Research groups that study how people respond to robots need a table lamp that moves expressively: it looks round, leans in, nods, tilts its head and lights the work. They program it themselves over USB, screw it to their own bench and often hang extra sensors in the head. They repair it between studies, so worn or broken units must be replaceable with hand tools.

The product is a robotic desk lamp whose head can be placed and aimed freely, and turned about its own beam. The head carries a dimmable light behind a diffusing shade. It also carries two devices that the groups already use: a board camera (38 mm square, M2 holes on 34 mm) and a class 1 laser projector (58 × 18 × 72 mm, 105 g). Before it is switched off, the lamp needs a place to lie.

This is a mid-priced research product. Its maker is a small robot workshop with machine tools, sheet cutting, polymer printers and electronics assembly. Moulders, foundries, platers, spring makers and stockists of drive parts are within reach.

| Need | Target |
|---|---|
| Yearly volume | 20 |
| Reach, vertical axis to lamp's mouth | at least 600 mm |
| Extra payload in the head | 250 g |
| Hold with payload, beam down, 250 mm out | continuous |
| Hold with payload at full reach | 3 s |
| Turn about the vertical, and about the beam | ±160° each |
| 90° turn about the vertical, head 300 mm out | 1 s |
| Head diameter | at most 170 mm |
| Base on the bench | within 250 × 175 mm |
| Mass without payload | at most 3 kg |
| Supply | 12 V, 120 W |
| Bench fixing | 4 mm wood screws |
| Surroundings | dry room, 15 to 30 °C |

# The design

## A heavy head on a long arm

1. **Six axes.** Free placing takes three axes, and free aiming with a turn about the beam takes three more. I use waist, shoulder, elbow, forearm roll, wrist pitch and head roll. The last three meet in one point, so the head can be aimed without moving the wrist.

2. **The load that sizes the arm.** I allow 0.35 kg for the head. Shoulder to elbow is 255 mm and elbow to wrist 250 mm. At full reach the head's centre lies about 635 mm from the shoulder and the payload 660 mm. Those two alone give 0.35 × 9.81 × 0.635 + 0.25 × 9.81 × 0.66 = 3.8 N m. With the arm's own weight I estimate 6.6 N m, or 5.0 N m without payload.

3. **Servos in the joints, in pairs where it is heavy.** A bus servo with motor, gears, encoder and driver in one case can be swapped with hand tools. The chosen one stalls at 4.1 N m.
   - One at the shoulder fails: 6.6 N m is far over its stall torque. Two give 8.2 N m.
   - Motors in the base with belts would lighten the arm, but the head and payload still need 3.8 N m, and the belts must cross the joints.
   - A balance spring would cut the holding heat. It also needs a linkage beside the servos. Continuous holding is asked only close in, so I leave it out.

4. **Continuous holding.** I estimate that 1.6 N m warms one servo by 42 K, so a pair holds 3.2 N m in rooms up to 28 °C; at 70 °C the software parks the arm. Everything beyond the elbow, with payload, is about 1.14 kg. Taken wholly at 250 mm, it asks 1.14 × 9.81 × 0.25 = 2.8 N m of the shoulder. That warms each servo by 42 × (1.4 / 1.6)² = 32 K, to 62 °C in a room at 30 °C. The forearm really lies closer in, which more than covers the weight of the nearly upright upper arm. The elbow sees no more in that pose, but one servo there would be overloaded, so it gets a pair too.

5. **The other axes.**

| Axis | Needs | Has |
|---|---|---|
| Waist, 90° in 1 s | 1.0 N m | about 2.1 N m at that speed |
| Forearm roll, wrist pitch | about 0.9 N m | 1.6 N m lasting |
| Head roll | about 0.2 N m (projector 30.5 mm off axis, payload at the shade's edge, 75 mm) | 0.6 N m lasting |

   The waist figure takes 1.6 kg at 300 mm (0.144 kg m²) and 7.1 rad/s², which reaches 2.36 rad/s in a third of a second. The wrist figure takes the head at 130 mm, the payload at 155 mm and the wrist's own weight. A lighter servo, stalling at 1.5 N m, is enough for head roll.

## Keeping the arm's weight off the gears

6. **Waist.** If the turret sat on the servo's horn, 6.6 N m would act on bearings at most 34 mm apart, over 190 N on each. A four-point bearing, 50 × 66 × 8 mm, takes it instead: 6.6 / 0.058 = 114 N across the ball circle, against a 5 kN rating. Two 4 mm dowels slide in a plate on the horn. They pass torque but no end load, so nothing is shimmed. The bearing housing has 0.5 mm of side play and is centred by those dowels before it is screwed down.

7. **Forearm roll.** The same scheme is used smaller, with a 25.4 × 34.9 × 4.8 mm four-point bearing. The head's moment, about 1.4 N m by estimate, becomes some 46 N across the ball circle.

8. **Shoulder and elbow.** Two servos face each other 25 mm apart with the arm's root between their horns. The root is a milled aluminium block and a cheek, closed on two dowels that clock one servo to the other. The elbow axis sits 49.75 mm forward: half the bar (10), the cradle's floor (4.5) and the servo's tail (35.25).

9. **Wrist.** Two 2 mm aluminium cheeks hold the horn on one side and an idler on the other. They are open forks and go on from the sides, one at a time.

## Limbs that carry their own wiring

10. **Bars.** A round tube is stiffer in twist, but needs drilled joints, and the loom can't be laid into it from the side. Slotted 20 × 20 mm aluminium profile takes M5 nuts anywhere, and its 5.2 mm slot mouth admits the 4.7 mm loom.

11. **Turning without slip rings.** ±180° is enough, so a free 180 mm loop of the nine-core trunk rolls round the waist servo and is tied at both ends. The roll loop is 150 mm long and needs 138; the head-roll loop is 198 mm and needs 155. From the waist to the forearm roll, ties and clips take the loops' pull. The loops at wrist pitch and head roll end in plugs, so they rely on their spare length.

12. **Supply.** Shoulder and elbow at stall draw 4 × 2.3 = 9.2 A, so a 12 V, 10 A adapter suits, with 0.8 A left for the other axes and the light. The hub board fuses the supply, the waist, each pair, the outer servos and the light separately.

## A bench, a head and a place to lie

13. **Base.** To stand free with its edge 76.5 mm from the axis, the lamp would have to weigh 6.6 / (9.81 × 0.0765) = 8.8 kg. It is therefore screwed down, and a 6 mm ABS plate is enough: at worst one drum screw pulls 8.1 / 0.09 = 90 N, 38 mm from a bench screw, which puts 14 N/mm² on a 40 mm strip, against about 40.

14. **Head.** A nylon back plate, 120 mm across, carries light, camera and projector. The shade stands 36 mm beyond the projector's nose and hides the devices from the side. An undriven light servo joins the back plate to the roll bracket.

15. **Parking.** The joints have no brakes. A fork on the electronics box catches the upper arm at −107°, one degree inside the shoulder's limit. It holds only the upper arm, so the head must be laid on the bench before the power goes off. The elbow then lies 85 mm up, so the shade, 75 mm in radius, can reach the bench.

16. **Stopping.** The power switch can't serve as an emergency stop, since without power the arm drops. A latching stop button therefore stands on the bench, on a 2 m lead that lets it lie beyond the arm's 718 mm. It keeps a loop at the hub board closed. When the button is pressed or its lead torn off, the board cuts the computer off the data wire, halts the arm and, where the servos can't hold it for good, lets it sink slowly. The lead enters through a notch in the box's side and is tied to a post inside.

17. **Limits that follow the pose.** At 180° a second, the most that a joint may do, the stretched arm would swing the head at 3.14 × 0.635 = 2.0 m/s. The software holds the head's centre to 0.75 m/s, which leaves room for the 2.36 × 0.3 = 0.71 m/s of the waist's quick turn. It holds the waist to 1.5 N m, and shoulder and elbow to 1.5 N m more than the pose asks with payload. At full reach that is 6.6 + 1.5 = 8.1 N m at the shoulder, and less close in.

## Making twenty a year

- No part repays a mould. Drum, servo mount, box, cradle and back plate are printed in PA12 powder, which gives bosses, hooks and tie posts at no extra set-up.
- Bearing seats and the parts at the main servos' horns are aluminium, turned, milled or laser-cut. Each bearing seat is bored in one chucking with its shoulder.
- Flat metal parts are laser-cut; the head bracket is also bent. The base plate and the lid are milled, since a laser melts ABS and drives poisonous fumes out of it.
- Screws through the nylon cradle clamp brass sleeves, so the joint can't creep loose.
- The shade is printed in clear PETG, whose layer lines diffuse the light.
- Bought: servos, bearings, profile, camera, projector, light, USB adapter, switch, stop button and fasteners.

## Assembly and service

1. Set the servo addresses and centre the horns.
2. Fix the waist servo and its mount to the base plate; tie the trunk; add drum and box.
3. Build housing, bearing and hub as one unit, lower it onto the driver, then tighten.
4. Close the shoulder pair on its dowels, clamp the bar, then tighten the servos to the turret plate, and screw that to the hub. Build the elbow pair on its cradle in the same way.
5. Centre the roll disc with a setting sleeve, then fit bearing, flange, plates and wrist.
6. Fit bracket, back plate and devices, then the shade.
7. Lay the stop button's lead in its notch, tie the leads, close the lid, sweep every joint and try the stop button.

Four thumb screws open the box, and three screws free the shade. Servos, bearings and devices are held by screws and plugs, so hand tools replace them; the roll servo also needs the setting sleeve.

## Check against the brief

| Target | Verdict |
|---|---|
| Volume 20 | met; no moulds needed |
| Reach 600 mm | met: 255 + 463 = 718 mm |
| Payload held close in | to be tested: 2.8 of an estimated 3.2 N m |
| Payload at full reach, 3 s | to be tested: 6.6 of 8.2 N m at stall |
| Turns ±160° | met by the joints: ±180°; whether the camera's and projector's leads follow is to be tested |
| 90° in 1 s | to be tested; torque allows it |
| Head 170 mm | met: 150 mm |
| Base 250 × 175 mm | met: 220.5 × 153 mm; the backup battery may add up to 29.5 mm of length |
| Mass 3 kg | met by estimate: 2.35 kg, 0.15 kg allowed for the stop button and its lead, and 0.15 kg for the backup battery and its housing, make 2.65 kg |
| 12 V, 120 W | met by estimate: 6.1 A at full reach with payload; all servos stalled at once would ask 17.5 A, more than the adapter gives, so the software must also limit their total current, which isn't worked out yet |
| Bench screws | met: 5 mm holes |
| Dry room | suited; nothing is sealed. Heat to be tested at 30 °C |
| Mid price | not costed; parts and work must be added up before release |

Two risks remain that I don't accept:
- If the supply fails, the arm drops: a safe way down is missed. The software parks it when a servo reports 70 °C, but can't help with a pulled plug. A hard fall onto the rest may crack an acrylic lid, so the lid is ABS; whether it stands the fall is to be tested. Before release, the base needs a backup battery, on which the hub board lays arm and head down without the computer's help. The model has neither the battery nor its housing. Still to be worked out are a pack that can give the 6.1 A of full reach with payload until the arm is down, its charging and switching over on the hub board, and a housing that fits the 29.5 mm left.
- Only software limits the joints, and the stop button works through the hub board. If the board fails, only the power switch stops the arm, and drops it. Before release, the halt and the slow sinking must be tested from every kind of pose, and the speed and torque limits be tested to keep a knock or a pinch harmless.

Two loads also stay open:
- For long life the servo's maker advises a fifth of stall, 1.64 N m a pair. Long holds with payload exceed that. A balance spring must take the rest, or the groups must agree to change worn servos.
- The head's bending moment, about 0.5 N m with payload, rests on the light servo's own output bearing. That is to be tested; if it fails, head roll needs a four-point bearing too.

A trade-off I accept:
- The undriven servo adds 55 g at the far end of the arm.

design.py (build123d, millimetres) builds the pieces and their assembly, and ends with product, the parts list, where each made piece names the folder of its shop programs. Its other words: bodies: what moves as one, the first standing still; joins: how the copies of a body hold; joints: a tree, each at 0 in the pose drawn; holds_by: the pair that keeps a setting, or hand, or load; cables: drawn only; order: each copy with the way it comes from, and how far; show: about six seconds of the product at work; stands: false if it is held, hung or bolted down; mounted: what a wall, door or bench holds; yearly: how many are made in a year; spec: the ratings, loads, sizes and flows of such a product; drives: what moves each axis; tools: tool points with their payload. Part 1 of 4:

FILE: design.py
"""Expressive robot lamp: a six-axis bus-servo arm that carries a translucent shade with a light, a camera and a projector."""
import functools
import math
from collections import defaultdict

from build123d import *


# ---- Axes. Each link has x forward, y to the left and z up when its joint is at zero.
WAIST_Z = 72
SHOULDER_Z = 38.65
ELBOW_X, ELBOW_Z = 49.75, 250
ROLL_X = 175
WRIST_X = 75
HEAD_X = 65
TOOL_X = 90
POSE = {"waist": 5.5, "shoulder": -33, "elbow": 36.5, "forearm roll": 27, "wrist pitch": 50, "head roll": 50}
LIMITS = {"waist": (-180, 180), "shoulder": (-108, 114), "elbow": (-123, 92), "forearm roll": (-180, 180), "wrist pitch": (-100, 123), "head roll": (-180, 180)}

# ---- Holes and fasteners. From the waist servo outward, every machine screw is set in a threadlocker that is safe on plastics.
CLEAR = {2: 2.4, 2.5: 2.9, 3: 3.4, 4: 4.5, 5: 5.5}
SET_HOLE = {3: 4}  # where a piece finds its own place before its screws are tightened
PITCH = {2: 0.4, 2.5: 0.45, 3: 0.5, 4: 0.7, 5: 0.8}
SINK = {2: 4.6, 3: 6.9}  # countersink for ISO 10642
INSERT_L = {2: 3, 2.5: 4, 3: 5}  # heat-set inserts; their holes are d + 1 wide and 1 to 2 deeper
HEADED_INSERT_L, INSERT_HEAD_D, INSERT_HEAD_T = 5.7, 6.4, 0.7  # M3; under a set hole the piece bears on the head, so that the screw can't jack the insert out
WASHER_D, WASHER_BORE, WASHER_T = 6, 2.7, 0.5  # ISO 7089 M2.5
LARGE_WASHER_D, LARGE_WASHER_BORE, LARGE_WASHER_T = 9, 3.2, 0.8  # ISO 7093 M3
PIN_GRIP, PIN_PLAY, PIN_STOCK = 0.02, 0.05, 0.2  # ISO 2338 dowels: holes reamed under size to press, over size to slide; what the drill leaves to ream
SLIP = 0.2  # play of a pilot in metal
PLAY = 0.3  # of a printed socket
LEAD_IN = 0.5
SHEET, THIN_SHEET = 2, 1.5
TAP_DEPTH = 4  # of the tapped holes in the light and the projector

# ---- Leads. The cores are thin-wall 22 AWG: nine pack into 4.7, seven into 3.9 and three into 2.8, and a sleeve adds 0.8.
CORE_D, LIGHT_CORE_D, LIGHT_PAIR_D = 1.3, 1, 2.2
TRUNK_D, LOOM_D, BUS_D = 5.5, 4.7, 3.6  # nine, seven and three cores in a sleeve
BRANCH_D, RIBBON_T = 2.8, 2.5  # three cores twisted bare; cores side by side in a loose sleeve
WIRE_D, SHRINK_D, USB_D = 2, 4.5, 4
TIE_W, TIE_T, TIE_HEAD = 2.5, 1, (4.5, 3.4, 3.8)
POST_L, POST_CAP_Z, LUG_T = 4, 2, 5  # a tie post: from its tie back to its lug, and on to its cap

# ---- X-series bus servo: the horn's face is at z = 0, the short end points to +y
SERVO_W, SERVO_L, SERVO_D = 28.5, 46.5, 34
SERVO_NOSE = 11.25
SERVO_TAIL = SERVO_L - SERVO_NOSE
SERVO_CORNER = 2
SERVO_SEAMS = (-9.5, -26)
HORN_D, HORN_PROUD, HORN_T = 20.5, 2, 3.5
HORN_PCD = 16
HORN_THREAD = 2  # deep, on the main servos; no screw goes in further
HORN_BOSS_D, HORN_BOSS_H = 8, 2
PILOT_D = HORN_BOSS_D + PIN_PLAY  # reamed for the horn's boss
IDLER_BOSS_D = 10
SHAFT_D, SHAFT_L = 6, 5
SERVO_BACK = HORN_PROUD + SERVO_D
SERVO_ROWS = (13, 25)  # tapped holes in the sides and ends, behind the horn's face
SERVO_COLUMNS = (4, 28)  # side holes, from the axis toward the tail
SERVO_END_HOLES = (-8, 8)
SERVO_THREAD = 3  # deep; no screw goes in further than 2.75
FORMING_D, FORMING_PITCH, FORMING_HOLE, FORMING_DEPTHS = 2.6, 0.9, 2.1, (4, 5.5)  # the light servos have plain holes, in sides and face, for thread-forming screws
SERVO_CORNER_HOLES = [(x, y) for x in (-11, 11) for y in (8, -32)]
CASE_SCREW_L, CASE_SCREW_SEAT = 16, 2.2
CHANNEL_Y, CHANNEL_W, CHANNEL_DEPTH = 12, 8.5, 4.8
PLUG_W, PLUG_T, PLUG_L, PLUG_GRIP = 9.5, 3.8, 6, 0.04  # JST EH, three pins
SOCKET_Y, SOCKET_Z = 12.75, 28.3
BACK_SOCKET_X, BACK_WELL = 6.5, (20, 13.5, 5.5)  # the light servos' sockets lie in a well in the back
BACK_DISH_D, BACK_LABELS, BACK_RELIEF = 11, [(8.3, 10, 4), (-29.5, 14, 7)], 0.3  # shallow panels in the main servos' backs: place, width, height
BACK_LED, BACK_LED_D = (10.6, -22), 2.5
SEAM = 0.25

# ---- Base plate and drum
PAD_D, PAD_T = 10, 1
PLATE_AF, PLATE_T = 153, 6
PLATE_TOP = PAD_T + PLATE_T
TAIL_X, TAIL_W, TAIL_CORNER = -144, 112, 9
TABLE_HOLE_D, TABLE_HOLE_R = 5, 75.5
TAIL_HOLES = [(-128, -51), (-128, 51)]
TABLE_SLOT_L, TABLE_SLOT_W, TABLE_SLOT_R = 16, 4.5, 65
DRUM_R, DRUM_WALL, DRUM_TOP = 50.5, 3, 71.4
DRUM_AF, DRUM_FOOT_R, DRUM_FLARE_Z = 101.6, 54.9, 57
DRUM_BOSS_R, BOSS_D, DRUM_BOSS_H = 45, 9, 9
CABLE_WINDOW_W, CABLE_WINDOW_Z = 40, (16, 34)

# ---- Waist
WAIST_HORN_Z = 45.5
MOUNT_WALL, MOUNT_TOP, MOUNT_FILLET = 3, 44.5, 2  # the walls stand above the servo's case, and keep the trunk off its edges
MOUNT_FOOT_X, MOUNT_FOOT_H, MOUNT_PITCH, MOUNT_EDGE = -12, 7.5, (28, 44), 5
MOUNT_SCREWS = [(MOUNT_FOOT_X + x * MOUNT_PITCH[0] / 2, y * MOUNT_PITCH[1] / 2) for x in (-1, 1) for y in (-1, 1)]
DRUM_TIE_R, DRUM_TIE_ANGLE, DRUM_TIE_Z, DRUM_LUG = 35, -50, 12, (16, 9)  # the fixed end of the waist's loop
DRIVER_L, DRIVER_W, DRIVER_T = 42, 22, 4
DRIVE_PIN_D, DRIVE_PIN_L, DRIVE_PINS = 4, 20, [(0, -15), (0, 15)]
SLEW_D, SLEW_OD, SLEW_B, SLEW_BALL, SLEW_BALLS = 50, 66, 8, 4, 26
SLEW_Z = 56
SLEW_TOP = SLEW_Z + SLEW_B
RING_PROUD = 0.15  # both rings stand out of their seats, so that retainer and clamp bear on them
HOUSING_D, HOUSING_FLANGE_D, HOUSING_FLANGE_T = 72, 91, 3
HOUSING_LIP_D, HOUSING_LIP_T = 63, 2
HOUSING_PCD, HOUSING_SCREWS = 82, 6
DECK_Z, DECK_T, DECK_PLAY = SLEW_TOP - HOUSING_FLANGE_T, 8, 0.5
DECK_PEG, DECK_PEG_D, DECK_PEG_H = (HOUSING_PCD / 2, 0), 3, 6  # clocks housing and retainer
HUB_Z = SLEW_Z + RING_PROUD
HUB_D, HUB_BORE, HUB_SPIGOT_D, HUB_SPIGOT_H = 54, 20, 24, 2.5
HUB_RIM_D, HUB_POCKET_D, HUB_POCKET_DEPTH = 66, 7.5, 3.5
HUB_CABLE_X, HUB_SLOT_L, HUB_SLOT_W = 18, 20, 10
BUSH_BORE, BUSH_LEDGE = 6, 1
BUSH_BEND_R, BUSH_FLARE, BUSH_SPREAD = 2.5 * TRUNK_D, 50, 0.17  # the mouth's wall: its radius, its angle at the lip, and the share of that flare that it has radially
HUB_CLAMP_PCD = 38
HUB_DRILL_DEPTH, HUB_TAP_DEPTH = 7, 6
TURRET_T = 3
TURRET_TOP = SHOULDER_Z - SERVO_TAIL
TURRET_UNDER = TURRET_TOP - TURRET_T
TURRET_SCREWS = [(x, y) for x in (-22.5, 22.5) for y in (-18, 18)]
TURRET_SLOT = (3.5, 2.7)  # the shoulder servos can shift along their axis, but not across it
TURRET_WINDOW_AT, TURRET_WINDOW = (17.5, -3), (18, 16)  # passes the trunk and its tie, and leaves one end of the cable bush covered
ANCHOR_T, ANCHOR_FOOT_W, ANCHOR_ARM_W, ANCHOR_ARM_T, ANCHOR_GUSSET = 5, 10, 8, LOOM_D + 2 * PLAY, 16
ANCHOR_TIE_X, ANCHOR_TIE_Z, ANCHOR_DROOP = 25, 22.5, 40  # the fixed end of the shoulder's loop

# ---- Electronics box and arm rest
BOX_REAR, BOX_FRONT, BOX_W, BOX_TOP = -137, -52, 92, 37
BOX_WALL, BOX_CORNER, BOX_SEAM_X = 2.5, 2, -69
BOX_POSTS = [(x, y) for x in (-132.5, -74) for y in (-41.5, 41.5)]
BOX_FLOOR = PLATE_TOP + BOX_WALL
LID_T = 3
LID_TOP = BOX_TOP + LID_T
BOARD_L, BOARD_W, BOARD_T = 72, 51, 1.6
BOARD_AT = (-98, -9.5, 14)
BOARD_HOLES = [(x, y) for x in (-32, 32) for y in (-21.5, 21.5)]
BOARD_SOCKETS = {"adapter": (21, 21.5), "waist": (10, 21.5), "trunk": (14, 0), "switch": (-6, 21.5), "stop": (4, 0)}
BOARD_PLUG_H, BUS_PIN_PITCH = 6.5, 2.5  # JST EH
POWER_PLUG_L, POWER_PLUG_H, POWER_PIN_PITCH = 18, 4.5, 3.96  # JST VH, side entry, latching; the trunk's plug is 35.6 wide, and passes between two screw heads 38.5 apart
INLET_Y, INLET_H, INLET_WINDOW = 0, 5.2, (13, 9)  # XT30 socket
SWITCH_AT, SWITCH_PANEL = (-24.5, 26), 2
ADAPTER_L, ADAPTER_W, ADAPTER_H = 48, 18, 14.6
ADAPTER_AT = (-110, 27.5)
HOOK_L, HOOK_T, HOOK_BARB, HOOK_HEAD = 10, 1.5, 0.8, 2.5
USB_WINDOW, USB_Z = (13, 9), 16
STOP_LEAD_AT = (-94, 33)  # x and z of the stop button's lead, where it passes the box's right side
REST_X, REST_W, REST_TOP, REST_GAP = (-80, -64), 48, 93, 37
REST_ANGLE, REST_GUSSET = -107, (-97, 55)  # the bar meets the saddle one degree before the shoulder's limit
REST_SCREWS = [(-72, -11), (-72, 11), (-88, 0)]

# ---- Bars: 20 x 20 aluminium profile with slot 5
BAR, BAR_CORNER, BAR_CORE = 20, 1, 4.2
SLOT_OPEN, SLOT_LIP, SLOT_WIDE, SLOT_SIDE, SLOT_DEEP, SLOT_FLOOR = 5.2, 1.8, 10.4, 3.7, 6.3, 5.2
BAR_START = 19
UPPER_BAR_END, FORE_BAR_END = 250, 161
CHEEK = 2.5
BAR_SCREW_PITCH = 15
CLIP_L, CLIP_T, CLIP_BARB, CLIP_GRIP = 9, 1.2, 0.7, 0.25
CLIP_RIB = SLOT_DEEP - LOOM_D + 0.3  # presses the loom onto the slot's floor
UPPER_CLIP_Z, FORE_CLIP_X = 171, 110
UPPER_TIE_Z, FORE_TIE_X = 140, 76
TIE_LOOP_W, TIE_LOOP_Y = 17, -18.5

# ---- Root block, between each pair of horns
ROOT_W = BAR + 2 * CHEEK
ROOT_L, ROOT_BEVEL = 54, 1.5
ROOT_H, ROOT_INSIDE = ROOT_W - CHEEK - SLIP, BAR + PLAY
ROOT_SCREWS = (31, 31 + BAR_SCREW_PITCH)
ROOT_LOW_WALL = (ROOT_W - SLOT_OPEN) / 2  # leaves the bar's slot open for the lead
ROOT_WEB = 2.1  # under the heads of the horn screws
ROOT_RIB_X, ROOT_RELIEF_R = 2, 3.3
ROOT_PIN_D, ROOT_PIN_L, ROOT_PIN_DEPTH, ROOT_PINS = 2.5, 8, 5.5, [(-8.5, 13), (-1, 13)]
CABLE_HOLE_D = 11
NOSE_BUSH_BORE, NOSE_BUSH_SLIT, NOSE_BUSH_GRIP, NOSE_BUSH_RIM_D, NOSE_BUSH_RIM_H = 8.4, 4, 4.4, 12.4, 1.2
NOSE_BUSH_BARB, NOSE_BUSH_TIP_D, NOSE_BUSH_RAMP = 0.5, 10.2, 20

# ---- Elbow cradle
CRADLE_X = (BAR / 2, 20)
CRADLE_W, CRADLE_TOP, CRADLE_SIDE, CRADLE_TIP, CRADLE_TIP_W = 110, 267, 236, 215, 34
CRADLE_CORNER, CRADLE_BEVEL, CRADLE_NOTCH_Z = 4, 1.5, 254
CRADLE_CHEEK_X, CRADLE_CHEEK_Z, CRADLE_CHEEK_CUT = -8, 213, 8
CRADLE_SCREWS = (227, 227 + BAR_SCREW_PITCH)
CRADLE_SCREW_GRIP = 3
SLEEVE_D, SLEEVE_L, SLEEVE_GRIP = 9, (ROOT_W - BAR - PLAY) / 2, 0.05  # every screw through the cradle clamps a metal sleeve, not the nylon
FLOOR_SLEEVE_D, FLOOR_SLEEVE_BORE = 6, 3.2
CRADLE_TIE_AT, CRADLE_TIE_LEAN, CRADLE_LUG = (0, -23, 271.5), 60, (15, 7)  # the fixed end of the elbow's loop

# ---- Forearm roll, along x from the horn's face
ROLL_BRG_D, ROLL_BRG_OD, ROLL_BRG_B, ROLL_BRG_BALL, ROLL_BRG_BALLS = 25.4, 34.924, 4.762, 2.38, 23  # 1 x 1 3/8 x 3/16 inch, four-point
ROLL_BRG_X, ROLL_SHOULDERS = -8, (28.4, 32.6)
ROLL_BRG_FRONT = ROLL_BRG_X + ROLL_BRG_B
ROLL_DRIVER_D, ROLL_DRIVER_T = 21, 3
ROLL_PIN_D, ROLL_PIN_L, ROLL_PIN_X, ROLL_PIN_PLAY = 3, 12, -0.4, 0.03
ROLL_HUB_X, ROLL_HUB_FLOOR_X, ROLL_HUB_HOLE_D = (-9.5, -2), -3.4, 4.4
ROLL_RETAINER_T, ROLL_RETAINER_BEVEL, ROLL_RETAINER_PCD, ROLL_RETAINER_SCREWS = 2, (2, 1.4), 39.4, 6
FLANGE_D, FLANGE_RIM_X = 42, (-11.2, -10.5)
FLANGE_CHEEK_X, FLANGE_CHEEK_H, FLANGE_CONE_X, FLANGE_CONE_D = -41, 22, FORE_BAR_END - ROLL_X, 34  # square cheeks
FLANGE_GAP, FLANGE_WELL_D, FLANGE_WELL_DEPTH = BAR + PLAY, 8, 2.4  # the well hides the centre screw's head from the bar's end
FLANGE_SCREWS = (-34.5, -34.5 + BAR_SCREW_PITCH)
DISC_D, DISC_BACK, DISC_FRONT, DISC_BEVEL = 49, ROLL_BRG_X + RING_PROUD, 7, 1.5
DISC_BORE, DISC_FLOOR_X, DISC_POCKET_R, DISC_TONGUE_FILLET = 21.5, -0.3, 3.2, 8.5
DISC_PLAY, DISC_HOLE_D = 0.4, 3.2  # the disc floats on the servo until it is centred on the horn
DISC_TAP_DEPTH, DISC_DRILL_DEPTH = 4.6, 5.5

# ---- Forearm plates and wrist
SERVO_MID = HORN_PROUD + SERVO_D / 2
FORE_PLATE = [(7.5, -11), (35, -11), (39, -16.5), (76, -16.5), (76, 11), (54, 16.5), (37, 34.5), (7.5, 34.5)]
PLATE_CORNER = 2
PLUG_WINDOW = (PLUG_W + 1.2, PLUG_T + 1.2)
LOOM_TIE_X, LOOM_TIE_SLOT = (SERVO_BACK + WRIST_X - SERVO_TAIL) / 2, (3, 1.6)  # in the gap between the two servos
WRIST_CHEEK = [(-2.5, -11.5), (19, -11.5), (56, -1), (56, 32), (38, 32), (27, 18), (14, 12), (-2.5, 11.5)]
WRIST_SLOT_X, WRIST_SLOT = 23.5, (15, 7)
WRIST_HORN_ANGLES = (-90, -45, 0, 45, 90)
SPACER_T = SERVO_MID - SERVO_W / 2
SPACER_EDGE, SPACER_WINDOW = 3.5, (9, 14)

# ---- Head
CARRIER_X = 45  # horn face of the idle gripper servo, which carries the back plate
BRACKET_T, BRACKET_R, BRACKET_L, BRACKET_Z = THIN_SHEET, 1.5, 36.5, (-11, 33)
BRACKET_GAP = SERVO_W + 2 * SLIP
BRACKET_STOP_W, BRACKET_STOP_H, BRACKET_RELIEF = 16, CARRIER_X - SERVO_BACK, (1.6, 4.6)  # the servo's back rests on this lip
BACK_X = CARRIER_X - HORN_PROUD
BACK_D, BACK_T, BACK_LIP_H, BACK_LIP_T = 120, 3, 2, 1.6
BACK_HOLES, BACK_HOLE_D = [(-41, -23), (41, -23), (0, -47)], 5
LEAD_WINDOW_AT, LEAD_WINDOW = (18.5, -5), (6, 11)
CAMERA_TIE_AT = (20, LEAD_WINDOW_AT[1], -8)
SHADE_NECK_R, SHADE_MOUTH_R, SHADE_L, SHADE_WALL = 59.5, 75, 102, 1.2
SHADE_SHOULDER = (12, 66)
SHADE_LUG_R, SHADE_LUG_D, SHADE_LUG_H, SHADE_LUG_ANGLES = 55, 7.6, 7, (30, 150, 270)
CAMERA_W, CAMERA_HOLES, CAMERA_T, CAMERA_POST_D, CAMERA_POST_H, CAMERA_SOCKET_H = 38, 34, 1.6, 6.5, 6, 3.5
LENS_D, LENS_L, LENS_THREAD, LENS_HOLDER_H = 20, 21, 12, 6
LIGHT_Z, LIGHT_D, LIGHT_L, LIGHT_PILOT_D, LIGHT_PILOT_L = 44, 18, 56, 7, 4
LIGHT_SCREWS = (-6.5, 6.5)
LIGHT_PLUG, LIGHT_PIN_PITCH = (4.5, 2.4, 4), 1.5  # JST ZH, two pins
PROJECTOR_W, PROJECTOR_H, PROJECTOR_X, PROJECTOR_Z = 58, 18, (-3, 69), -30.5
CLAW_L, CLAW_T, CLAW_REACH, CLAW_SCREWS = 24, 3, 7, (10, 21)
PROJECTOR_PORT_Y = 8
PROJECTOR_TIE_AT, LEAD_ARM_W, LEAD_ARM_ROOT = (PROJECTOR_PORT_Y, -32, -36), 8, (-48, -41)
USB_C_SHELL, USB_C_GRIP = (8.25, 2.4, 6.65), (12, 6.4, 22)

UP = (Align.CENTER, Align.CENTER, Align.MIN)
DOWN = (Align.CENTER, Align.CENTER, Align.MAX)
SIDES = (-1, 1)


def ring(radius, angles):
    return [(radius * math.cos(math.radians(a)), radius * math.sin(math.radians(a))) for a in angles]


def frame(at, z, y=None):
    """A place whose z axis, and y axis if given, point the given ways."""
    return (Plane(at, z_dir=z) if y is None else Plane(at, x_dir=Vector(y).cross(Vector(z)), z_dir=z)).location


def tie_at(at, along, toward):
    """Where a lead is tied: z runs along the lead, and x toward the post beside it."""
    return Plane(at, x_dir=toward, z_dir=along).location


HORN_HOLES = ring(HORN_PCD / 2, range(0, 360, 45))
LIGHT_HORN_HOLES = ring(HORN_PCD / 2, range(45, 360, 90))
DRUM_BOSSES = ring(DRUM_BOSS_R, range(45, 360, 90))
HOUSING_HOLES = ring(HOUSING_PCD / 2, range(30, 360, 360 // HOUSING_SCREWS))
HUB_CLAMP_HOLES = ring(HUB_CLAMP_PCD / 2, range(45, 360, 90))
PADS = ring(TABLE_HOLE_R, (22.5, 112.5, -22.5, -112.5)) + TAIL_HOLES  # the screws into the table pass through them
TABLE_HOLES = PADS + ring(TABLE_HOLE_R, (67.5, -67.5))
PLATE_SCREWS = DRUM_BOSSES + MOUNT_SCREWS + BOX_POSTS
PAIR_SCREWS = [(x, side * (ROOT_W / 2 + row)) for side in SIDES for row in SERVO_ROWS for x in SERVO_END_HOLES]  # tail holes of two facing servos
HUB_POCKETS = [(x, y) for x, y in PAIR_SCREWS if abs(y) < HUB_RIM_D / 2]
FORE_PLATE_SCREWS = [(row, col) for row in SERVO_ROWS for col in SERVO_COLUMNS] + [(WRIST_X - col, SERVO_MID - row) for row in SERVO_ROWS for col in SERVO_COLUMNS]
WRIST_SCREWS = [(HEAD_X - row, col) for row in SERVO_ROWS for col in SERVO_COLUMNS]
BRACKET_SCREWS = [(CARRIER_X - row, col) for row in SERVO_ROWS for col in SERVO_COLUMNS]
CARRIER_SCREWS = [(x, -y) for x, y in SERVO_CORNER_HOLES]
DISC_SCREWS = [(-y, x) for x, y in SERVO_CORNER_HOLES]
ROLL_PINS = HORN_HOLES[2::4]
ROLL_HORN_HOLES = [spot for spot in HORN_HOLES if spot not in ROLL_PINS]
ROLL_RETAINER_HOLES = ring(ROLL_RETAINER_PCD / 2, range(0, 360, 360 // ROLL_RETAINER_SCREWS))
CAMERA_SCREWS = [(x * CAMERA_HOLES / 2, y * CAMERA_HOLES / 2) for x in SIDES for y in SIDES]
SHADE_LUGS = ring(SHADE_LUG_R, SHADE_LUG_ANGLES)
BOARD_POSTS = [(BOARD_AT[0] + x, BOARD_AT[1] + y) for x, y in BOARD_HOLES]
SERVO_TAPS = [  # mouth and outward direction of each fixing hole in a servo case
    *[((side * SERVO_W / 2, -col, -row), (side, 0, 0)) for side in SIDES for row in SERVO_ROWS for col in SERVO_COLUMNS],
    *[((x, -SERVO_TAIL, -row), (0, -1, 0)) for x in SERVO_END_HOLES for row in SERVO_ROWS],
    *[((x, SERVO_NOSE, -SERVO_ROWS[0]), (0, 1, 0)) for x in SERVO_END_HOLES],
    *[((x, y, -HORN_PROUD), (0, 0, 1)) for x, y in SERVO_CORNER_HOLES]]
BUSH_Z, SHOULDER_BACK = SLEW_Z - SHEET - WAIST_Z, ROOT_W / 2 + SERVO_BACK  # the cable bush's mouth, and the left shoulder servo's back
DRUM_TIE = Rot(0, 0, DRUM_TIE_ANGLE) * tie_at((DRUM_TIE_R, 0, DRUM_TIE_Z), (0, 1, 0), (-1, 0, 0))
BUSH_TIE = tie_at((0, 0, TURRET_UNDER - BUSH_Z + POST_CAP_Z), (0, 0, 1), (0, -1, 0))
ANCHOR_TIE = tie_at((ANCHOR_TIE_X, SHOULDER_BACK + ANCHOR_ARM_T / 2 - LOOM_D, ANCHOR_TIE_Z), (1, 0, 0), (0, 1, 0)) * Rot(ANCHOR_DROOP, 0, 0)
CRADLE_TIE = Pos(CRADLE_TIE_AT) * Rot(CRADLE_TIE_LEAN, 0, 0)
CAMERA_TIE, PROJECTOR_TIE = tie_at(CAMERA_TIE_AT, (0, 0, -1), (1, 0, 0)), tie_at(PROJECTOR_TIE_AT, (0, 0, -1), (0, -1, 0))
STOP_TIE = tie_at((STOP_LEAD_AT[0], BOX_WALL + POST_L - BOX_W / 2, STOP_LEAD_AT[1]), (0, 1, 0), (1, 0, 0))


def side_socket(side):
    return frame((side * SERVO_W / 2, -SOCKET_Y, -SOCKET_Z), (side, 0, 0), (0, 1, 0))


def back_socket(side):
    return frame((side * BACK_SOCKET_X, -SOCKET_Y, BACK_WELL[2] - SERVO_BACK), (0, 0, -1), (0, 1, 0))


def tie_post(d, length=POST_L):
    """Stands beside a lead of its own thickness d, whose tie is at z = 0; the cap keeps the tie on."""
    with BuildPart() as post:
        with Locations((d, 0, POST_CAP_Z)):
            Cylinder(d / 2, length + POST_CAP_Z, align=DOWN)
            with Locations((TIE_T + SLIP, 0)):
                Cylinder(d / 2 + TIE_T, THIN_SHEET, align=UP)
    return post.part


def tie_lug(d, size):
    """A post on the end of an arm of that length and width, which reaches away from the lead."""
    post = tie_post(d)
    with BuildPart() as lug:
        add(post)
        with BuildSketch(Plane.XY.offset(-POST_L)):
            with Locations((d / 2 + SLIP, 0)):
                RectangleRounded(*size, 2, align=(Align.MIN, Align.CENTER))
        extrude(amount=-LUG_T)
    return lug.part


# ================================================================ Base
def make_base_plate():
    with BuildPart() as plate:
        with BuildSketch():
            RegularPolygon(PLATE_AF / 2, 8, major_radius=False, rotation=22.5)
            half = TAIL_W / 2
            Polygon((0, half), (TAIL_X + TAIL_CORNER, half), (TAIL_X, half - TAIL_CORNER), (TAIL_X, TAIL_CORNER - half), (TAIL_X + TAIL_CORNER, -half), (0, -half), align=None)
            fillet(vertices(), PLATE_CORNER)
            with Locations(*TABLE_HOLES):
                Circle(TABLE_HOLE_D / 2, mode=Mode.SUBTRACT)
            with PolarLocations(TABLE_SLOT_R, 2, -45, 180):
                SlotOverall(TABLE_SLOT_L, TABLE_SLOT_W, mode=Mode.SUBTRACT)
        extrude(amount=PLATE_T)
        with Locations(*[frame((x, y, 0), (0, 0, -1)) for x, y in PLATE_SCREWS]):
            CounterSinkHole(CLEAR[3] / 2, SINK[3] / 2, counter_sink_angle=90)
    return plate.part


def make_drum():
    inside, seat = DRUM_R - DRUM_WALL, HOUSING_D / 2 + DECK_PLAY
    with BuildPart() as drum:
        with BuildSketch(Plane.XZ):
            with BuildLine():
                Polyline((DRUM_FOOT_R, PLATE_TOP), (inside, PLATE_TOP), (inside, DECK_Z - DECK_T - (inside - seat)), (seat, DECK_Z - DECK_T), (seat, DECK_Z - LEAD_IN),
                         (seat + LEAD_IN, DECK_Z), (inside, DECK_Z), (inside, DRUM_TOP), (DRUM_R, DRUM_TOP), (DRUM_R, DRUM_FLARE_Z))
                TangentArc((DRUM_R, DRUM_FLARE_Z), (DRUM_FOOT_R, PLATE_TOP), tangent=(0, -1))
            make_face()
        revolve(axis=Axis.Z)
        with BuildSketch():  # eight flats cut the flare into pointed arches
            RegularPolygon(DRUM_AF / 2, 8, major_radius=False, rotation=22.5)
        extrude(amount=DRUM_TOP, mode=Mode.INTERSECT)
        with Locations(*[(x, y, PLATE_TOP) for x, y in DRUM_BOSSES]):
            Cylinder(BOSS_D / 2, DRUM_BOSS_H, align=UP)
            Cylinder(2, INSERT_L[3] + 1.5, align=UP, mode=Mode.SUBTRACT)
        with Locations(*[(x, y, DECK_Z) for x, y in HOUSING_HOLES]):
            CounterBoreHole(2, (INSERT_HEAD_D + SLIP) / 2, INSERT_HEAD_T, HEADED_INSERT_L + 1.5)
        with Locations((*DECK_PEG, DECK_Z)):
            Cylinder(DECK_PEG_D / 2, DECK_PEG_H, align=UP)
        chamfer(drum.edges().filter_by_position(Axis.Z, DECK_Z + DECK_PEG_H - LEAD_IN, DECK_Z + DECK_PEG_H + LEAD_IN).filter_by(GeomType.CIRCLE), LEAD_IN)
        with BuildSketch(Plane.YZ.offset(-inside + 2 * DRUM_WALL)):
            with Locations((0, sum(CABLE_WINDOW_Z) / 2)):
                RectangleRounded(CABLE_WINDOW_W, CABLE_WINDOW_Z[1] - CABLE_WINDOW_Z[0], 5)
        extrude(amount=-DRUM_R, mode=Mode.SUBTRACT)
    return drum.part


def make_waist_mount():
    floor, gap, lug = WAIST_HORN_Z - SERVO_BACK, SERVO_W + PLAY, tie_lug(TRUNK_D, DRUM_LUG)
    with BuildPart() as mount:
        with BuildSketch(Plane.XY.offset(PLATE_TOP)):
            with Locations((SERVO_NOSE - SERVO_L / 2, 0)):
                RectangleRounded(SERVO_L, SERVO_W + 2 * MOUNT_WALL, MOUNT_WALL - LEAD_IN)
        extrude(amount=MOUNT_TOP - PLATE_TOP)
        fillet(mount.edges().group_by(Axis.Z)[-1], MOUNT_FILLET)
        with BuildSketch(Plane.XY.offset(PLATE_TOP)):  # one solid foot takes the four screws and the waist's torque
            with Locations((MOUNT_FOOT_X, 0)):
                RectangleRounded(*[pitch + 2 * MOUNT_EDGE for pitch in MOUNT_PITCH], MOUNT_EDGE)
        extrude(amount=MOUNT_FOOT_H)
        fillet(mount.edges().filter_by(Axis.X).group_by(Axis.Z)[1].sort_by(Axis.Y)[1:3], MOUNT_FILLET)
        with Locations(DRUM_TIE):
            add(lug)
        with Locations(*[(x, y, PLATE_TOP) for x, y in MOUNT_SCREWS]):
            Cylinder(2, INSERT_L[3] + 1, align=UP, mode=Mode.SUBTRACT)
        with BuildSketch(Plane.YZ):
            Polygon((-gap / 2, floor), (gap / 2, floor), (gap / 2, MOUNT_TOP - LEAD_IN), (gap / 2 + LEAD_IN, MOUNT_TOP), (-gap / 2 - LEAD_IN, MOUNT_TOP), (-gap / 2, MOUNT_TOP - LEAD_IN), align=None)
        extrude(amount=SERVO_L, both=True, mode=Mode.SUBTRACT)
        with BuildSketch(Plane.XZ):
            with Locations(*[(-col, WAIST_HORN_Z - row) for row in SERVO_ROWS for col in SERVO_COLUMNS]):
                Circle(CLEAR[2.5] / 2)
            with Locations((-SOCKET_Y, WAIST_HORN_Z - SOCKET_Z)):
                Rectangle(PLUG_W + 2, PLUG_T + 1.2)
        extrude(amount=SERVO_W, both=True, mode=Mode.SUBTRACT)
    return mount.part


HOUSING_TOP = SLEW_B - RING_PROUD
HOUSING_PROFILE = [  # radius and height; the bore is H7 for the slewing bearing
    (HOUSING_LIP_D / 2, -HOUSING_LIP_T), (HOUSING_D / 2 - LEAD_IN, -HOUSING_LIP_T), (HOUSING_D / 2, LEAD_IN - HOUSING_LIP_T), (HOUSING_D / 2, SLEW_B - HOUSING_FLANGE_T),
    (HOUSING_FLANGE_D / 2, SLEW_B - HOUSING_FLANGE_T), (HOUSING_FLANGE_D / 2, HOUSING_TOP), (SLEW_OD / 2 + LEAD_IN, HOUSING_TOP), (SLEW_OD / 2, HOUSING_TOP - LEAD_IN),
    (SLEW_OD / 2, 0), (HOUSING_LIP_D / 2, 0)]


def make_bearing_housing():
    with BuildPart() as housing:
        with BuildSketch(Plane.XZ):
            Polygon(*HOUSING_PROFILE, align=None)
        revolve(axis=Axis.Z)
        with Locations(*[(x, y, HOUSING_TOP) for x, y in (*HOUSING_HOLES, DECK_PEG)]):
            Hole(SET_HOLE[3] / 2)
    return housing.part


def make_bearing_retainer():
    with BuildPart() as retainer:
        with BuildSketch():
            Circle(HOUSING_FLANGE_D / 2)
            Circle(HOUSING_LIP_D / 2, mode=Mode.SUBTRACT)
            with Locations(*HOUSING_HOLES, DECK_PEG):
                Circle(SET_HOLE[3] / 2, mode=Mode.SUBTRACT)
        extrude(amount=SHEET)
    return retainer.part


HUB_COLLAR_Z, HUB_RIM_Z, HUB_FACE_Z = (z - HUB_Z for z in (SLEW_TOP, SLEW_TOP + SHEET + 1, WAIST_Z + TURRET_UNDER))
HUB_H = HUB_FACE_Z + HUB_SPIGOT_H
HUB_PIN_DEPTH = WAIST_HORN_Z + DRIVE_PIN_L - HUB_Z


def make_waist_hub():
    bore, spigot, journal, collar, rim, c = HUB_BORE / 2, HUB_SPIGOT_D / 2, SLEW_D / 2, HUB_D / 2, HUB_RIM_D / 2, LEAD_IN
    with BuildPart() as hub:
        with BuildSketch(Plane.XZ):
            Polygon((bore, 0), (journal - c, 0), (journal, c), (journal, HUB_COLLAR_Z), (collar, HUB_COLLAR_Z), (collar, HUB_RIM_Z), (rim, HUB_RIM_Z), (rim, HUB_FACE_Z - c),
                    (rim - c, HUB_FACE_Z), (spigot, HUB_FACE_Z), (spigot, HUB_H - c), (spigot - c, HUB_H), (bore, HUB_H), align=None)
        revolve(axis=Axis.Z)
        with Locations(*[frame((x, y, 0), (0, 0, -1)) for x, y in DRIVE_PINS]):  # the pins are pressed in up to the step
            CounterBoreHole((DRIVE_PIN_D - PIN_STOCK) / 2, (DRIVE_PIN_D - PIN_GRIP) / 2, HUB_PIN_DEPTH)
        with BuildSketch():  # for the cable bush
            with Locations((HUB_CABLE_X, 0)):
                SlotOverall(HUB_SLOT_L, HUB_SLOT_W, rotation=90)
        extrude(amount=HUB_H, mode=Mode.SUBTRACT)
        with Locations(*[(x, y, HUB_FACE_Z) for x, y in TURRET_SCREWS]):
            Hole(1.5)  # M3
        with Locations(*[(x, y, HUB_FACE_Z) for x, y in HUB_POCKETS]):  # room for the heads under the turret plate
            Hole(HUB_POCKET_D / 2, HUB_POCKET_DEPTH)
        with Locations(*HUB_CLAMP_HOLES):
            Cylinder(1.5, HUB_TAP_DEPTH, align=UP, mode=Mode.SUBTRACT)  # M3
            Cylinder(1.25, HUB_DRILL_DEPTH, align=UP, mode=Mode.SUBTRACT)
    return hub.part


def make_waist_driver():
    """Screwed to the horn. The hub's two pins slide in it, so that it passes torque but no end load, and nothing has to be shimmed."""
    pin = (DRIVE_PIN_D + PIN_PLAY) / 2
    with BuildPart() as driver:
        with BuildSketch():
            SlotOverall(DRIVER_L, DRIVER_W, rotation=90)
            Circle(PILOT_D / 2, mode=Mode.SUBTRACT)
            with Locations(*HORN_HOLES):
                Circle(CLEAR[2] / 2, mode=Mode.SUBTRACT)
        extrude(amount=DRIVER_T)
        with Locations(*[(x, y, DRIVER_T) for x, y in DRIVE_PINS]):
            CounterSinkHole(pin, pin + LEAD_IN, counter_sink_angle=90)
    return driver.part


def make_hub_clamp():
    with BuildPart() as clamp:
        with BuildSketch():
            Circle(HUB_D / 2)
            Circle(HUB_BORE / 2, mode=Mode.SUBTRACT)
            with Locations((HUB_CABLE_X, 0)):  # the cable bush stands on both ends of this slot
                SlotOverall(HUB_SLOT_L - 2 * BUSH_LEDGE, HUB_SLOT_W + SLIP, rotation=90, mode=Mode.SUBTRACT)
            with Locations(*HUB_CLAMP_HOLES):
                Circle(CLEAR[3] / 2, mode=Mode.SUBTRACT)
            with Locations(*DRIVE_PINS):
                Circle(DRIVE_PIN_D / 2 + PLAY, mode=Mode.SUBTRACT)
        extrude(amount=SHEET)
    return clamp.part


def make_turret_plate():
    with BuildPart() as plate:
        with BuildSketch():
            Circle(DRUM_R)
            Circle((HUB_SPIGOT_D + SLIP) / 2, mode=Mode.SUBTRACT)
            with Locations(TURRET_WINDOW_AT):
                RectangleRounded(*TURRET_WINDOW, 4, mode=Mode.SUBTRACT)
            with Locations(*TURRET_SCREWS):
                Circle(CLEAR[3] / 2, mode=Mode.SUBTRACT)
            with Locations(*PAIR_SCREWS):
                SlotOverall(*TURRET_SLOT, rotation=90, mode=Mode.SUBTRACT)
        extrude(amount=TURRET_T)
    return plate.part


def make_cable_bush():
    """Lies in the hub's slot, between clamp and turret plate. Its mouth, on z = 0, flares along the waist's travel, and lets the trunk bend no tighter than three diameters."""
    bore, width, top, post = BUSH_BORE / 2, HUB_SLOT_W - PLAY, TURRET_UNDER - BUSH_Z - SLIP, tie_post(TRUNK_D, POST_CAP_Z + SLIP)
    wall = ring(BUSH_BEND_R, range(0, BUSH_FLARE + 1, 10))
    throat = wall[-1][1]
    with BuildPart() as bush:
        with BuildSketch():
            SlotOverall(HUB_SLOT_L - 2 * BUSH_LEDGE - PLAY, width, rotation=90)
        extrude(amount=SHEET)
        with BuildSketch(Plane.XY.offset(SHEET)):
            SlotOverall(HUB_SLOT_L - PLAY, width, rotation=90)
        extrude(amount=top - SHEET)
        for across, down in wall:
            with BuildSketch(Plane.XY.offset(throat - down)):
                Ellipse(bore + BUSH_BEND_R - across, bore + BUSH_SPREAD * (BUSH_BEND_R - across), rotation=90)
        loft(mode=Mode.SUBTRACT)
        with Locations((0, 0, throat)):
            Cylinder(bore, top, align=UP, mode=Mode.SUBTRACT)
        with Locations(BUSH_TIE):
            add(post)
    return bush.part


ANCHOR_SCREWS = [(ROOT_W / 2 + row, SHOULDER_Z - SERVO_COLUMNS[1]) for row in SERVO_ROWS]


def make_loom_anchor():
    """Screwed to the rear of the left shoulder servo. Its arm shuts the loom into the channel across the servo's back, and ends in the post for the shoulder's loop."""
    (first, level), half, rear, post = ANCHOR_SCREWS[0], ANCHOR_FOOT_W / 2, -SERVO_W / 2, tie_post(LOOM_D, 2 * POST_L)
    inner, outer, middle = SHOULDER_BACK, SHOULDER_BACK + ANCHOR_ARM_T, SHOULDER_Z - CHANNEL_Y
    with BuildPart() as anchor:
        with BuildSketch(Plane.YZ.offset(rear)):
            Polygon((first - half, level - half), (outer, level - half), (outer, middle), (inner, middle), (inner, level + 2 * half), (inner - half, level + half),
                    (first - half, level + half), align=None)
            fillet(vertices().group_by(Axis.X)[0] + vertices().group_by(Axis.X)[-1].sort_by(Axis.Y)[:1], half - 1)
            with Locations(*ANCHOR_SCREWS):
                Circle(CLEAR[2.5] / 2, mode=Mode.SUBTRACT)
        extrude(amount=-ANCHOR_T)
        with BuildSketch(Plane.YZ.offset(rear - ANCHOR_T)):
            with Locations(((inner + outer) / 2, middle)):
                Rectangle(ANCHOR_ARM_T, ANCHOR_ARM_W)
        extrude(amount=ANCHOR_TIE_X - POST_L - rear + ANCHOR_T)
        with BuildSketch(Plane.XZ.offset(-inner)):  # a gusset under the arm
            Polygon((rear, level), (rear + ANCHOR_GUSSET, middle), (rear, middle), align=None)
        extrude(amount=-ANCHOR_ARM_T)
        with Locations(ANCHOR_TIE):
            add(post)
    return anchor.part


def make_nose_bush():
    """Goes round the loom after its plugs have passed the hole, and snaps in; pinched shut, it comes out again. The rim's underside is z = 0."""
    bore, body, rim, barb, tip = NOSE_BUSH_BORE / 2, (CABLE_HOLE_D - PLAY) / 2, NOSE_BUSH_RIM_D / 2, CABLE_HOLE_D / 2 + NOSE_BUSH_BARB, NOSE_BUSH_TIP_D / 2
    ledge, top = -NOSE_BUSH_GRIP, NOSE_BUSH_RIM_H
    end = ledge - PLAY - (barb - tip) / math.tan(math.radians(NOSE_BUSH_RAMP))
    with BuildPart() as bush:
        with BuildSketch(Plane.XZ):
            Polygon((bore, end), (tip, end), (barb, ledge - PLAY), (barb, ledge), (body, ledge), (body, 0), (rim, 0), (rim, top), (bore + 1, top), (bore, top - 1), align=None)
        revolve(axis=Axis.Z)
        Box(NOSE_BUSH_RIM_D, NOSE_BUSH_SLIT, -2 * end, align=(Align.MAX, Align.CENTER, Align.CENTER), mode=Mode.SUBTRACT)
    return bush.part

def make_electronics_box():
    length, middle, post = BOX_FRONT - BOX_REAR, (BOX_FRONT + BOX_REAR) / 2, tie_post(USB_D)
    with BuildPart() as box:
        with BuildSketch(Plane.XY.offset(PLATE_TOP)):
            with Locations((middle, 0)):
                RectangleRounded(length, BOX_W, BOX_CORNER)
            with Locations(*[(BOX_SEAM_X, side * BOX_W / 2) for side in SIDES]):
                Rectangle(1, 1, rotation=45, mode=Mode.SUBTRACT)
        extrude(amount=BOX_TOP - PLATE_TOP)
        with BuildSketch(Plane.XY.offset(BOX_FLOOR)):
            with Locations((middle, 0)):
                RectangleRounded(length - 2 * BOX_WALL, BOX_W - 2 * BOX_WALL, 1)
            with Locations(*BOX_POSTS):
                Rectangle(BOSS_D - 1, BOSS_D - 1, mode=Mode.SUBTRACT)
        extrude(amount=BOX_TOP, mode=Mode.SUBTRACT)
        with Locations(*[(x, y, BOX_TOP) for x, y in BOX_POSTS], *[frame((x, y, PLATE_TOP), (0, 0, -1)) for x, y in BOX_POSTS]):
            Cylinder(2, INSERT_L[3] + 1.5, align=DOWN, mode=Mode.SUBTRACT)
        with Locations(*[(x, y, BOARD_AT[2]) for x, y in BOARD_POSTS]):
            Cylinder(3.5, BOARD_AT[2] - BOX_FLOOR, align=DOWN)
            Cylinder(1.75, INSERT_L[2.5] + 1.5, align=DOWN, mode=Mode.SUBTRACT)
        with BuildSketch(Plane.YZ.shift_origin((0, ADAPTER_AT[1], BOX_FLOOR)).offset(ADAPTER_AT[0])):  # two hooks hold the serial adapter down
            face, tip, catch = (ADAPTER_W + PLAY) / 2, ADAPTER_W / 2 - HOOK_BARB, ADAPTER_H + PLAY
            Polygon((face, 0), (face + HOOK_T, 0), (face + HOOK_T, catch + HOOK_HEAD), (face + PLAY, catch + HOOK_HEAD), (tip, catch + LEAD_IN), (tip, catch), (face, catch), align=None)
            mirror(about=Plane.YZ)
        extrude(amount=HOOK_L / 2, both=True)
        with Locations((ADAPTER_AT[0] + ADAPTER_L / 2 + PLAY, ADAPTER_AT[1], BOX_FLOOR)):  # and a rib takes the push of the USB plug
            Box(BOX_WALL, HOOK_L, 4, align=(Align.MIN, Align.CENTER, Align.MIN))
        with BuildSketch(Plane.YZ.offset(BOX_REAR)):  # supply socket, switch and USB port
            with Locations((INLET_Y, BOARD_AT[2] + BOARD_T + INLET_H / 2)):
                RectangleRounded(*INLET_WINDOW, 2)
            with Locations(SWITCH_AT):
                Rectangle(ROCKER_SWITCH_CUT_L + SLIP, ROCKER_SWITCH_CUT_W)
            with Locations((ADAPTER_AT[1], USB_Z)):
                RectangleRounded(*USB_WINDOW, 2)
        extrude(amount=BOX_WALL, mode=Mode.SUBTRACT)
        with BuildSketch(Plane.YZ.offset(BOX_REAR + SWITCH_PANEL)):  # the wall is thinner where the switch's wedges catch
            with Locations(SWITCH_AT):
                Rectangle(ROCKER_SWITCH_L + 2, ROCKER_SWITCH_W)
        extrude(amount=BOX_WALL - SWITCH_PANEL, mode=Mode.SUBTRACT)
        with BuildSketch(Plane.YZ.offset(BOX_FRONT)):
            with Locations((0, sum(CABLE_WINDOW_Z) / 2)):
                RectangleRounded(CABLE_WINDOW_W, CABLE_WINDOW_Z[1] - CABLE_WINDOW_Z[0], 5)
        extrude(amount=-BOX_WALL, mode=Mode.SUBTRACT)
        with BuildSketch(Plane.XZ.offset(BOX_W / 2)):  # notch for the stop button's lead, which is laid in from above
            with Locations((STOP_LEAD_AT[0], BOX_TOP)):
                Rectangle(USB_D + PLAY, 2 * (BOX_TOP - STOP_LEAD_AT[1]) + USB_D + PLAY)
        extrude(amount=-BOX_WALL, mode=Mode.SUBTRACT)
        with Locations(STOP_TIE):
            add(post)
    return box.part


def make_box_lid():
    with BuildPart() as lid:
        with BuildSketch():
            with Locations(((BOX_FRONT + BOX_REAR) / 2, 0)):
                RectangleRounded(BOX_FRONT - BOX_REAR, BOX_W, BOX_CORNER)
            with Locations(*BOX_POSTS, *REST_SCREWS):
                Circle(CLEAR[3] / 2, mode=Mode.SUBTRACT)
        extrude(amount=LID_T)
    return lid.part


def make_arm_rest():
    """The upper arm lies back in this fork before the power goes off."""
    (rear, front), (toe, heel), lean = REST_X, REST_GUSSET, math.radians(REST_ANGLE)
    low, high = (WAIST_Z + SHOULDER_Z + (x * math.cos(lean) + BAR / 2) / math.sin(lean) for x in REST_X)  # the saddle lies along the bar's underside
    with BuildPart() as rest:
        with BuildSketch(Plane.XZ):
            Polygon((toe, LID_TOP), (front, LID_TOP), (front, REST_TOP + 2), (rear, REST_TOP - 2), (rear, heel), (toe, LID_TOP + 1.5), align=None)
        extrude(amount=REST_W / 2, both=True)
        with BuildSketch(Plane.XZ):
            Polygon((toe - 1, LID_TOP - 1), (rear, LID_TOP - 1), (rear, low), (front, high), (front, REST_TOP + 3), (toe - 1, REST_TOP + 3), align=None)
        extrude(amount=REST_GAP / 2, both=True, mode=Mode.SUBTRACT)
        with BuildSketch(Plane.YZ.offset(front)):  # lead-in for the bar
            Polygon((-REST_GAP / 2, REST_TOP - 7), (REST_GAP / 2, REST_TOP - 7), (REST_GAP / 2 + 3, REST_TOP + 3), (-REST_GAP / 2 - 3, REST_TOP + 3), align=None)
            with Locations((0, (LID_TOP + low) / 2 + 2)):
                RectangleRounded(REST_GAP - 6, low - LID_TOP - 13, 4)
        extrude(amount=rear - front, mode=Mode.SUBTRACT)
        with BuildSketch(Plane.XY.offset(LID_TOP)):  # tongue for the third screw
            SlotCenterPoint((rear, 0), REST_SCREWS[-1], BOSS_D + 1)
        extrude(amount=INSERT_L[3] + 3)
        with Locations(*[(x, y, LID_TOP) for x, y in REST_SCREWS]):
            Cylinder(2, INSERT_L[3] + 1.5, align=UP, mode=Mode.SUBTRACT)
    return rest.part


def make_hub_board():
    with BuildPart() as board:
        with BuildSketch():
            Rectangle(BOARD_L, BOARD_W)
            with Locations(*BOARD_HOLES):
                Circle(1.35, mode=Mode.SUBTRACT)
        extrude(amount=BOARD_T)
    return board.part


# ================================================================ Upper arm and forearm
def bar_outline():
    """Corners of the profile's section, anticlockwise."""
    h, c = BAR / 2, BAR_CORNER
    half_slot = [(h, SLOT_OPEN / 2), (h - SLOT_LIP, SLOT_OPEN / 2), (h - SLOT_LIP, SLOT_WIDE / 2), (h - SLOT_SIDE, SLOT_WIDE / 2), (h - SLOT_DEEP, SLOT_FLOOR / 2)]
    side = [(x, -y) for x, y in half_slot] + half_slot[::-1] + [(h - c + x, h - c + y) for x, y in ring(c, (0, 30, 60, 90))]
    return [(x * cos - y * sin, x * sin + y * cos) for cos, sin in ((1, 0), (0, 1), (-1, 0), (0, -1)) for x, y in side]


def bar(length):
    with BuildPart() as profile:
        with BuildSketch():
            RectangleRounded(BAR, BAR, BAR_CORNER)
            with PolarLocations(0, 4):
                Polygon(*bar_outline()[:10], align=None, mode=Mode.SUBTRACT)
            Circle(BAR_CORE / 2, mode=Mode.SUBTRACT)
        extrude(amount=length)
    return profile.part


def make_upper_arm_bar():
    return bar(UPPER_BAR_END - BAR_START)


def make_forearm_bar():
    return bar(FORE_BAR_END - BAR_START)


def root_half(height):
    """One side of a root block: its outer face lies on z = 0 against the horn, and the bar leaves along +y."""
    with BuildPart() as half:
        with BuildSketch():
            Circle(ROOT_W / 2)
            Rectangle(ROOT_W, ROOT_L, align=(Align.CENTER, Align.MIN))
        extrude(amount=height)
        chamfer(half.faces().sort_by(Axis.Z)[0].edges(), ROOT_BEVEL)
        with BuildSketch():
            Circle(PILOT_D / 2)
            with Locations(*HORN_HOLES):
                Circle(CLEAR[2] / 2)
            with Locations(*[(0, y) for y in ROOT_SCREWS]):
                Circle(CLEAR[5] / 2)
        extrude(amount=CHEEK, mode=Mode.SUBTRACT)
    return half.part


def make_root_block():
    """A rib between the horn's well and the bar's socket stops the bar, and holds the two dowels for the cheek; the loom passes beside it."""
    half, wall = root_half(ROOT_H), ROOT_INSIDE / 2
    with BuildPart() as block:
        add(half)
        with Locations((0, 0, ROOT_WEB)):
            Cylinder(wall, ROOT_H, align=UP, mode=Mode.SUBTRACT)
        with BuildSketch(Plane.XY.offset(CHEEK)):
            Polygon((ROOT_RIB_X, 0), (wall, 0), (wall, ROOT_L - LEAD_IN), (wall + LEAD_IN, ROOT_L), (-wall - LEAD_IN, ROOT_L), (-wall, ROOT_L - LEAD_IN), (-wall, BAR_START),
                    (ROOT_RIB_X, BAR_START), align=None)
            with Locations((ROOT_RELIEF_R - wall, BAR_START)):  # the cutter's corner clears the bar's
                Circle(ROOT_RELIEF_R)
        extrude(amount=ROOT_H, mode=Mode.SUBTRACT)
        with Locations((ROOT_RIB_X, 0, ROOT_LOW_WALL)):
            Box(ROOT_W, ROOT_L, ROOT_H, align=Align.MIN, mode=Mode.SUBTRACT)
        with Locations(*[(x, y, ROOT_H) for x, y in ROOT_PINS]):
            CounterBoreHole((ROOT_PIN_D - PIN_STOCK) / 2, (ROOT_PIN_D - PIN_GRIP) / 2, ROOT_PIN_DEPTH, ROOT_PIN_DEPTH + 1)
        with Locations(frame((0, 0, ROOT_W / 2), (0, -1, 0))):
            Cylinder(CABLE_HOLE_D / 2, ROOT_W, align=UP, mode=Mode.SUBTRACT)
    return block.part


def make_root_cheek():
    half = root_half(CHEEK)
    with BuildPart() as cheek:
        add(half)
        with Locations((0, 0, ROOT_WEB)):
            Cylinder(ROOT_INSIDE / 2, CHEEK, align=UP, mode=Mode.SUBTRACT)
        with Locations(*[(-x, y, CHEEK) for x, y in ROOT_PINS]):  # it faces the block
            Hole((ROOT_PIN_D + PIN_PLAY) / 2)
    return cheek.part


def make_elbow_cradle():
    back, front = CRADLE_X
    seat, w, c, lug = ELBOW_X - SERVO_TAIL, CRADLE_W / 2, CRADLE_CORNER, tie_lug(LOOM_D, CRADLE_LUG)
    with BuildPart() as cradle:
        with BuildSketch(Plane.YZ.offset(back)):
            side = [(CRADLE_TIP_W / 2, CRADLE_TIP), (w, CRADLE_SIDE), (w, CRADLE_TOP - c), (w - c, CRADLE_TOP)]
            Polygon(*side, *[(-y, z) for y, z in side[::-1]], align=None)
        extrude(amount=front - back)
        chamfer(cradle.edges().filter_by(Plane.YZ), CRADLE_BEVEL)
        with Locations(CRADLE_TIE):
            add(lug)
        with BuildSketch(Plane.XZ):  # socket for the bar
            Polygon((back + CRADLE_BEVEL, CRADLE_NOTCH_Z), (CRADLE_CHEEK_X, CRADLE_NOTCH_Z), (CRADLE_CHEEK_X, CRADLE_CHEEK_Z + CRADLE_CHEEK_CUT), (CRADLE_CHEEK_X + CRADLE_CHEEK_CUT, CRADLE_CHEEK_Z),
                    (back + CRADLE_BEVEL, CRADLE_CHEEK_Z), align=None)
        extrude(amount=ROOT_W / 2, both=True)
        with BuildSketch(Plane.YZ.offset(back)):
            h, mouth = (BAR + PLAY) / 2, CRADLE_CHEEK_Z + 2 * LEAD_IN
            Polygon((-h, UPPER_BAR_END), (-h, mouth), (-h - LEAD_IN, CRADLE_CHEEK_Z), (h + LEAD_IN, CRADLE_CHEEK_Z), (h, mouth), (h, UPPER_BAR_END), align=None)
        extrude(amount=-BAR, mode=Mode.SUBTRACT)
        with Locations((back, 0, UPPER_BAR_END)):  # way for the lead out of the rear slot
            Box(2 * BAR, BAR / 2, BAR, align=(Align.MAX, Align.CENTER, Align.MIN), mode=Mode.SUBTRACT)
        with Locations((back, 0, CRADLE_NOTCH_Z)):
            Box(2 * BAR, ROOT_W, BAR, align=UP, mode=Mode.SUBTRACT)
        with BuildSketch(Plane.YZ.offset(seat)):  # a pocket for each servo's tail
            with Locations(*[(side * (ROOT_W / 2 + SERVO_MID), ELBOW_Z) for side in SIDES]):
                Rectangle(SERVO_D + 4 * PLAY, SERVO_W + 2 * PLAY)
        extrude(amount=front - seat, mode=Mode.SUBTRACT)
        with Locations(*[frame((back, y, ELBOW_Z + z), (-1, 0, 0)) for z, y in PAIR_SCREWS]):
            CounterBoreHole((FLOOR_SLEEVE_D - SLEEVE_GRIP) / 2, LARGE_WASHER_D / 2 + PLAY, seat - back - CRADLE_SCREW_GRIP, seat - back)
        with BuildSketch(Plane.XZ):
            with Locations(*[(0, z) for z in CRADLE_SCREWS]):
                Circle((SLEEVE_D - SLEEVE_GRIP) / 2)
        extrude(amount=BAR, both=True, mode=Mode.SUBTRACT)
    return cradle.part


def tube(outside, bore, length):
    with BuildPart() as piece:
        Cylinder(outside / 2, length, align=UP)
        Hole(bore / 2)
    return piece.part


def make_cradle_sleeve():
    """Knurled, and melted into the cradle's cheek like an insert."""
    return tube(SLEEVE_D, CLEAR[5], SLEEVE_L)


def make_floor_sleeve():
    """Knurled, and melted into the floor under an elbow servo."""
    return tube(FLOOR_SLEEVE_D, FLOOR_SLEEVE_BORE, CRADLE_SCREW_GRIP)


def make_roll_driver():
    """Screwed to the horn. The hub's two pins slide in it: the servo gives the torque, and the bearing takes weight and moment."""
    pin = (ROLL_PIN_D + ROLL_PIN_PLAY) / 2
    with BuildPart() as driver:
        with BuildSketch():
            Circle(ROLL_DRIVER_D / 2)
            Circle(PILOT_D / 2, mode=Mode.SUBTRACT)
            with Locations(*ROLL_HORN_HOLES):
                Circle(CLEAR[2] / 2, mode=Mode.SUBTRACT)
        extrude(amount=ROLL_DRIVER_T)
        with Locations(*[(x, y, ROLL_DRIVER_T) for x, y in ROLL_PINS]):
            CounterSinkHole(pin, pin + PLAY, counter_sink_angle=90)
    return driver.part


def make_roll_hub():
    """Built along z, with the horn's face at z = 0. The flange's centre screw draws its collar against the inner ring."""
    (end, front), journal, collar, recess = ROLL_HUB_X, ROLL_BRG_D / 2, ROLL_SHOULDERS[0] / 2, ROLL_DRIVER_D / 2 + PLAY
    with BuildPart() as hub:
        with BuildSketch(Plane.XZ):
            Polygon((0, end), (journal - LEAD_IN, end), (journal, end + LEAD_IN), (journal, ROLL_BRG_FRONT), (collar, ROLL_BRG_FRONT), (collar, front), (recess, front),
                    (recess, ROLL_HUB_FLOOR_X), (0, ROLL_HUB_FLOOR_X), align=None)
        revolve(axis=Axis.Z)
        Hole(2)  # M4
        with Locations(*ROLL_HORN_HOLES):  # room for the heads of the horn screws
            Hole(ROLL_HUB_HOLE_D / 2)
        with Locations(*ROLL_PINS):
            Hole((ROLL_PIN_D - PIN_GRIP) / 2)
    return hub.part
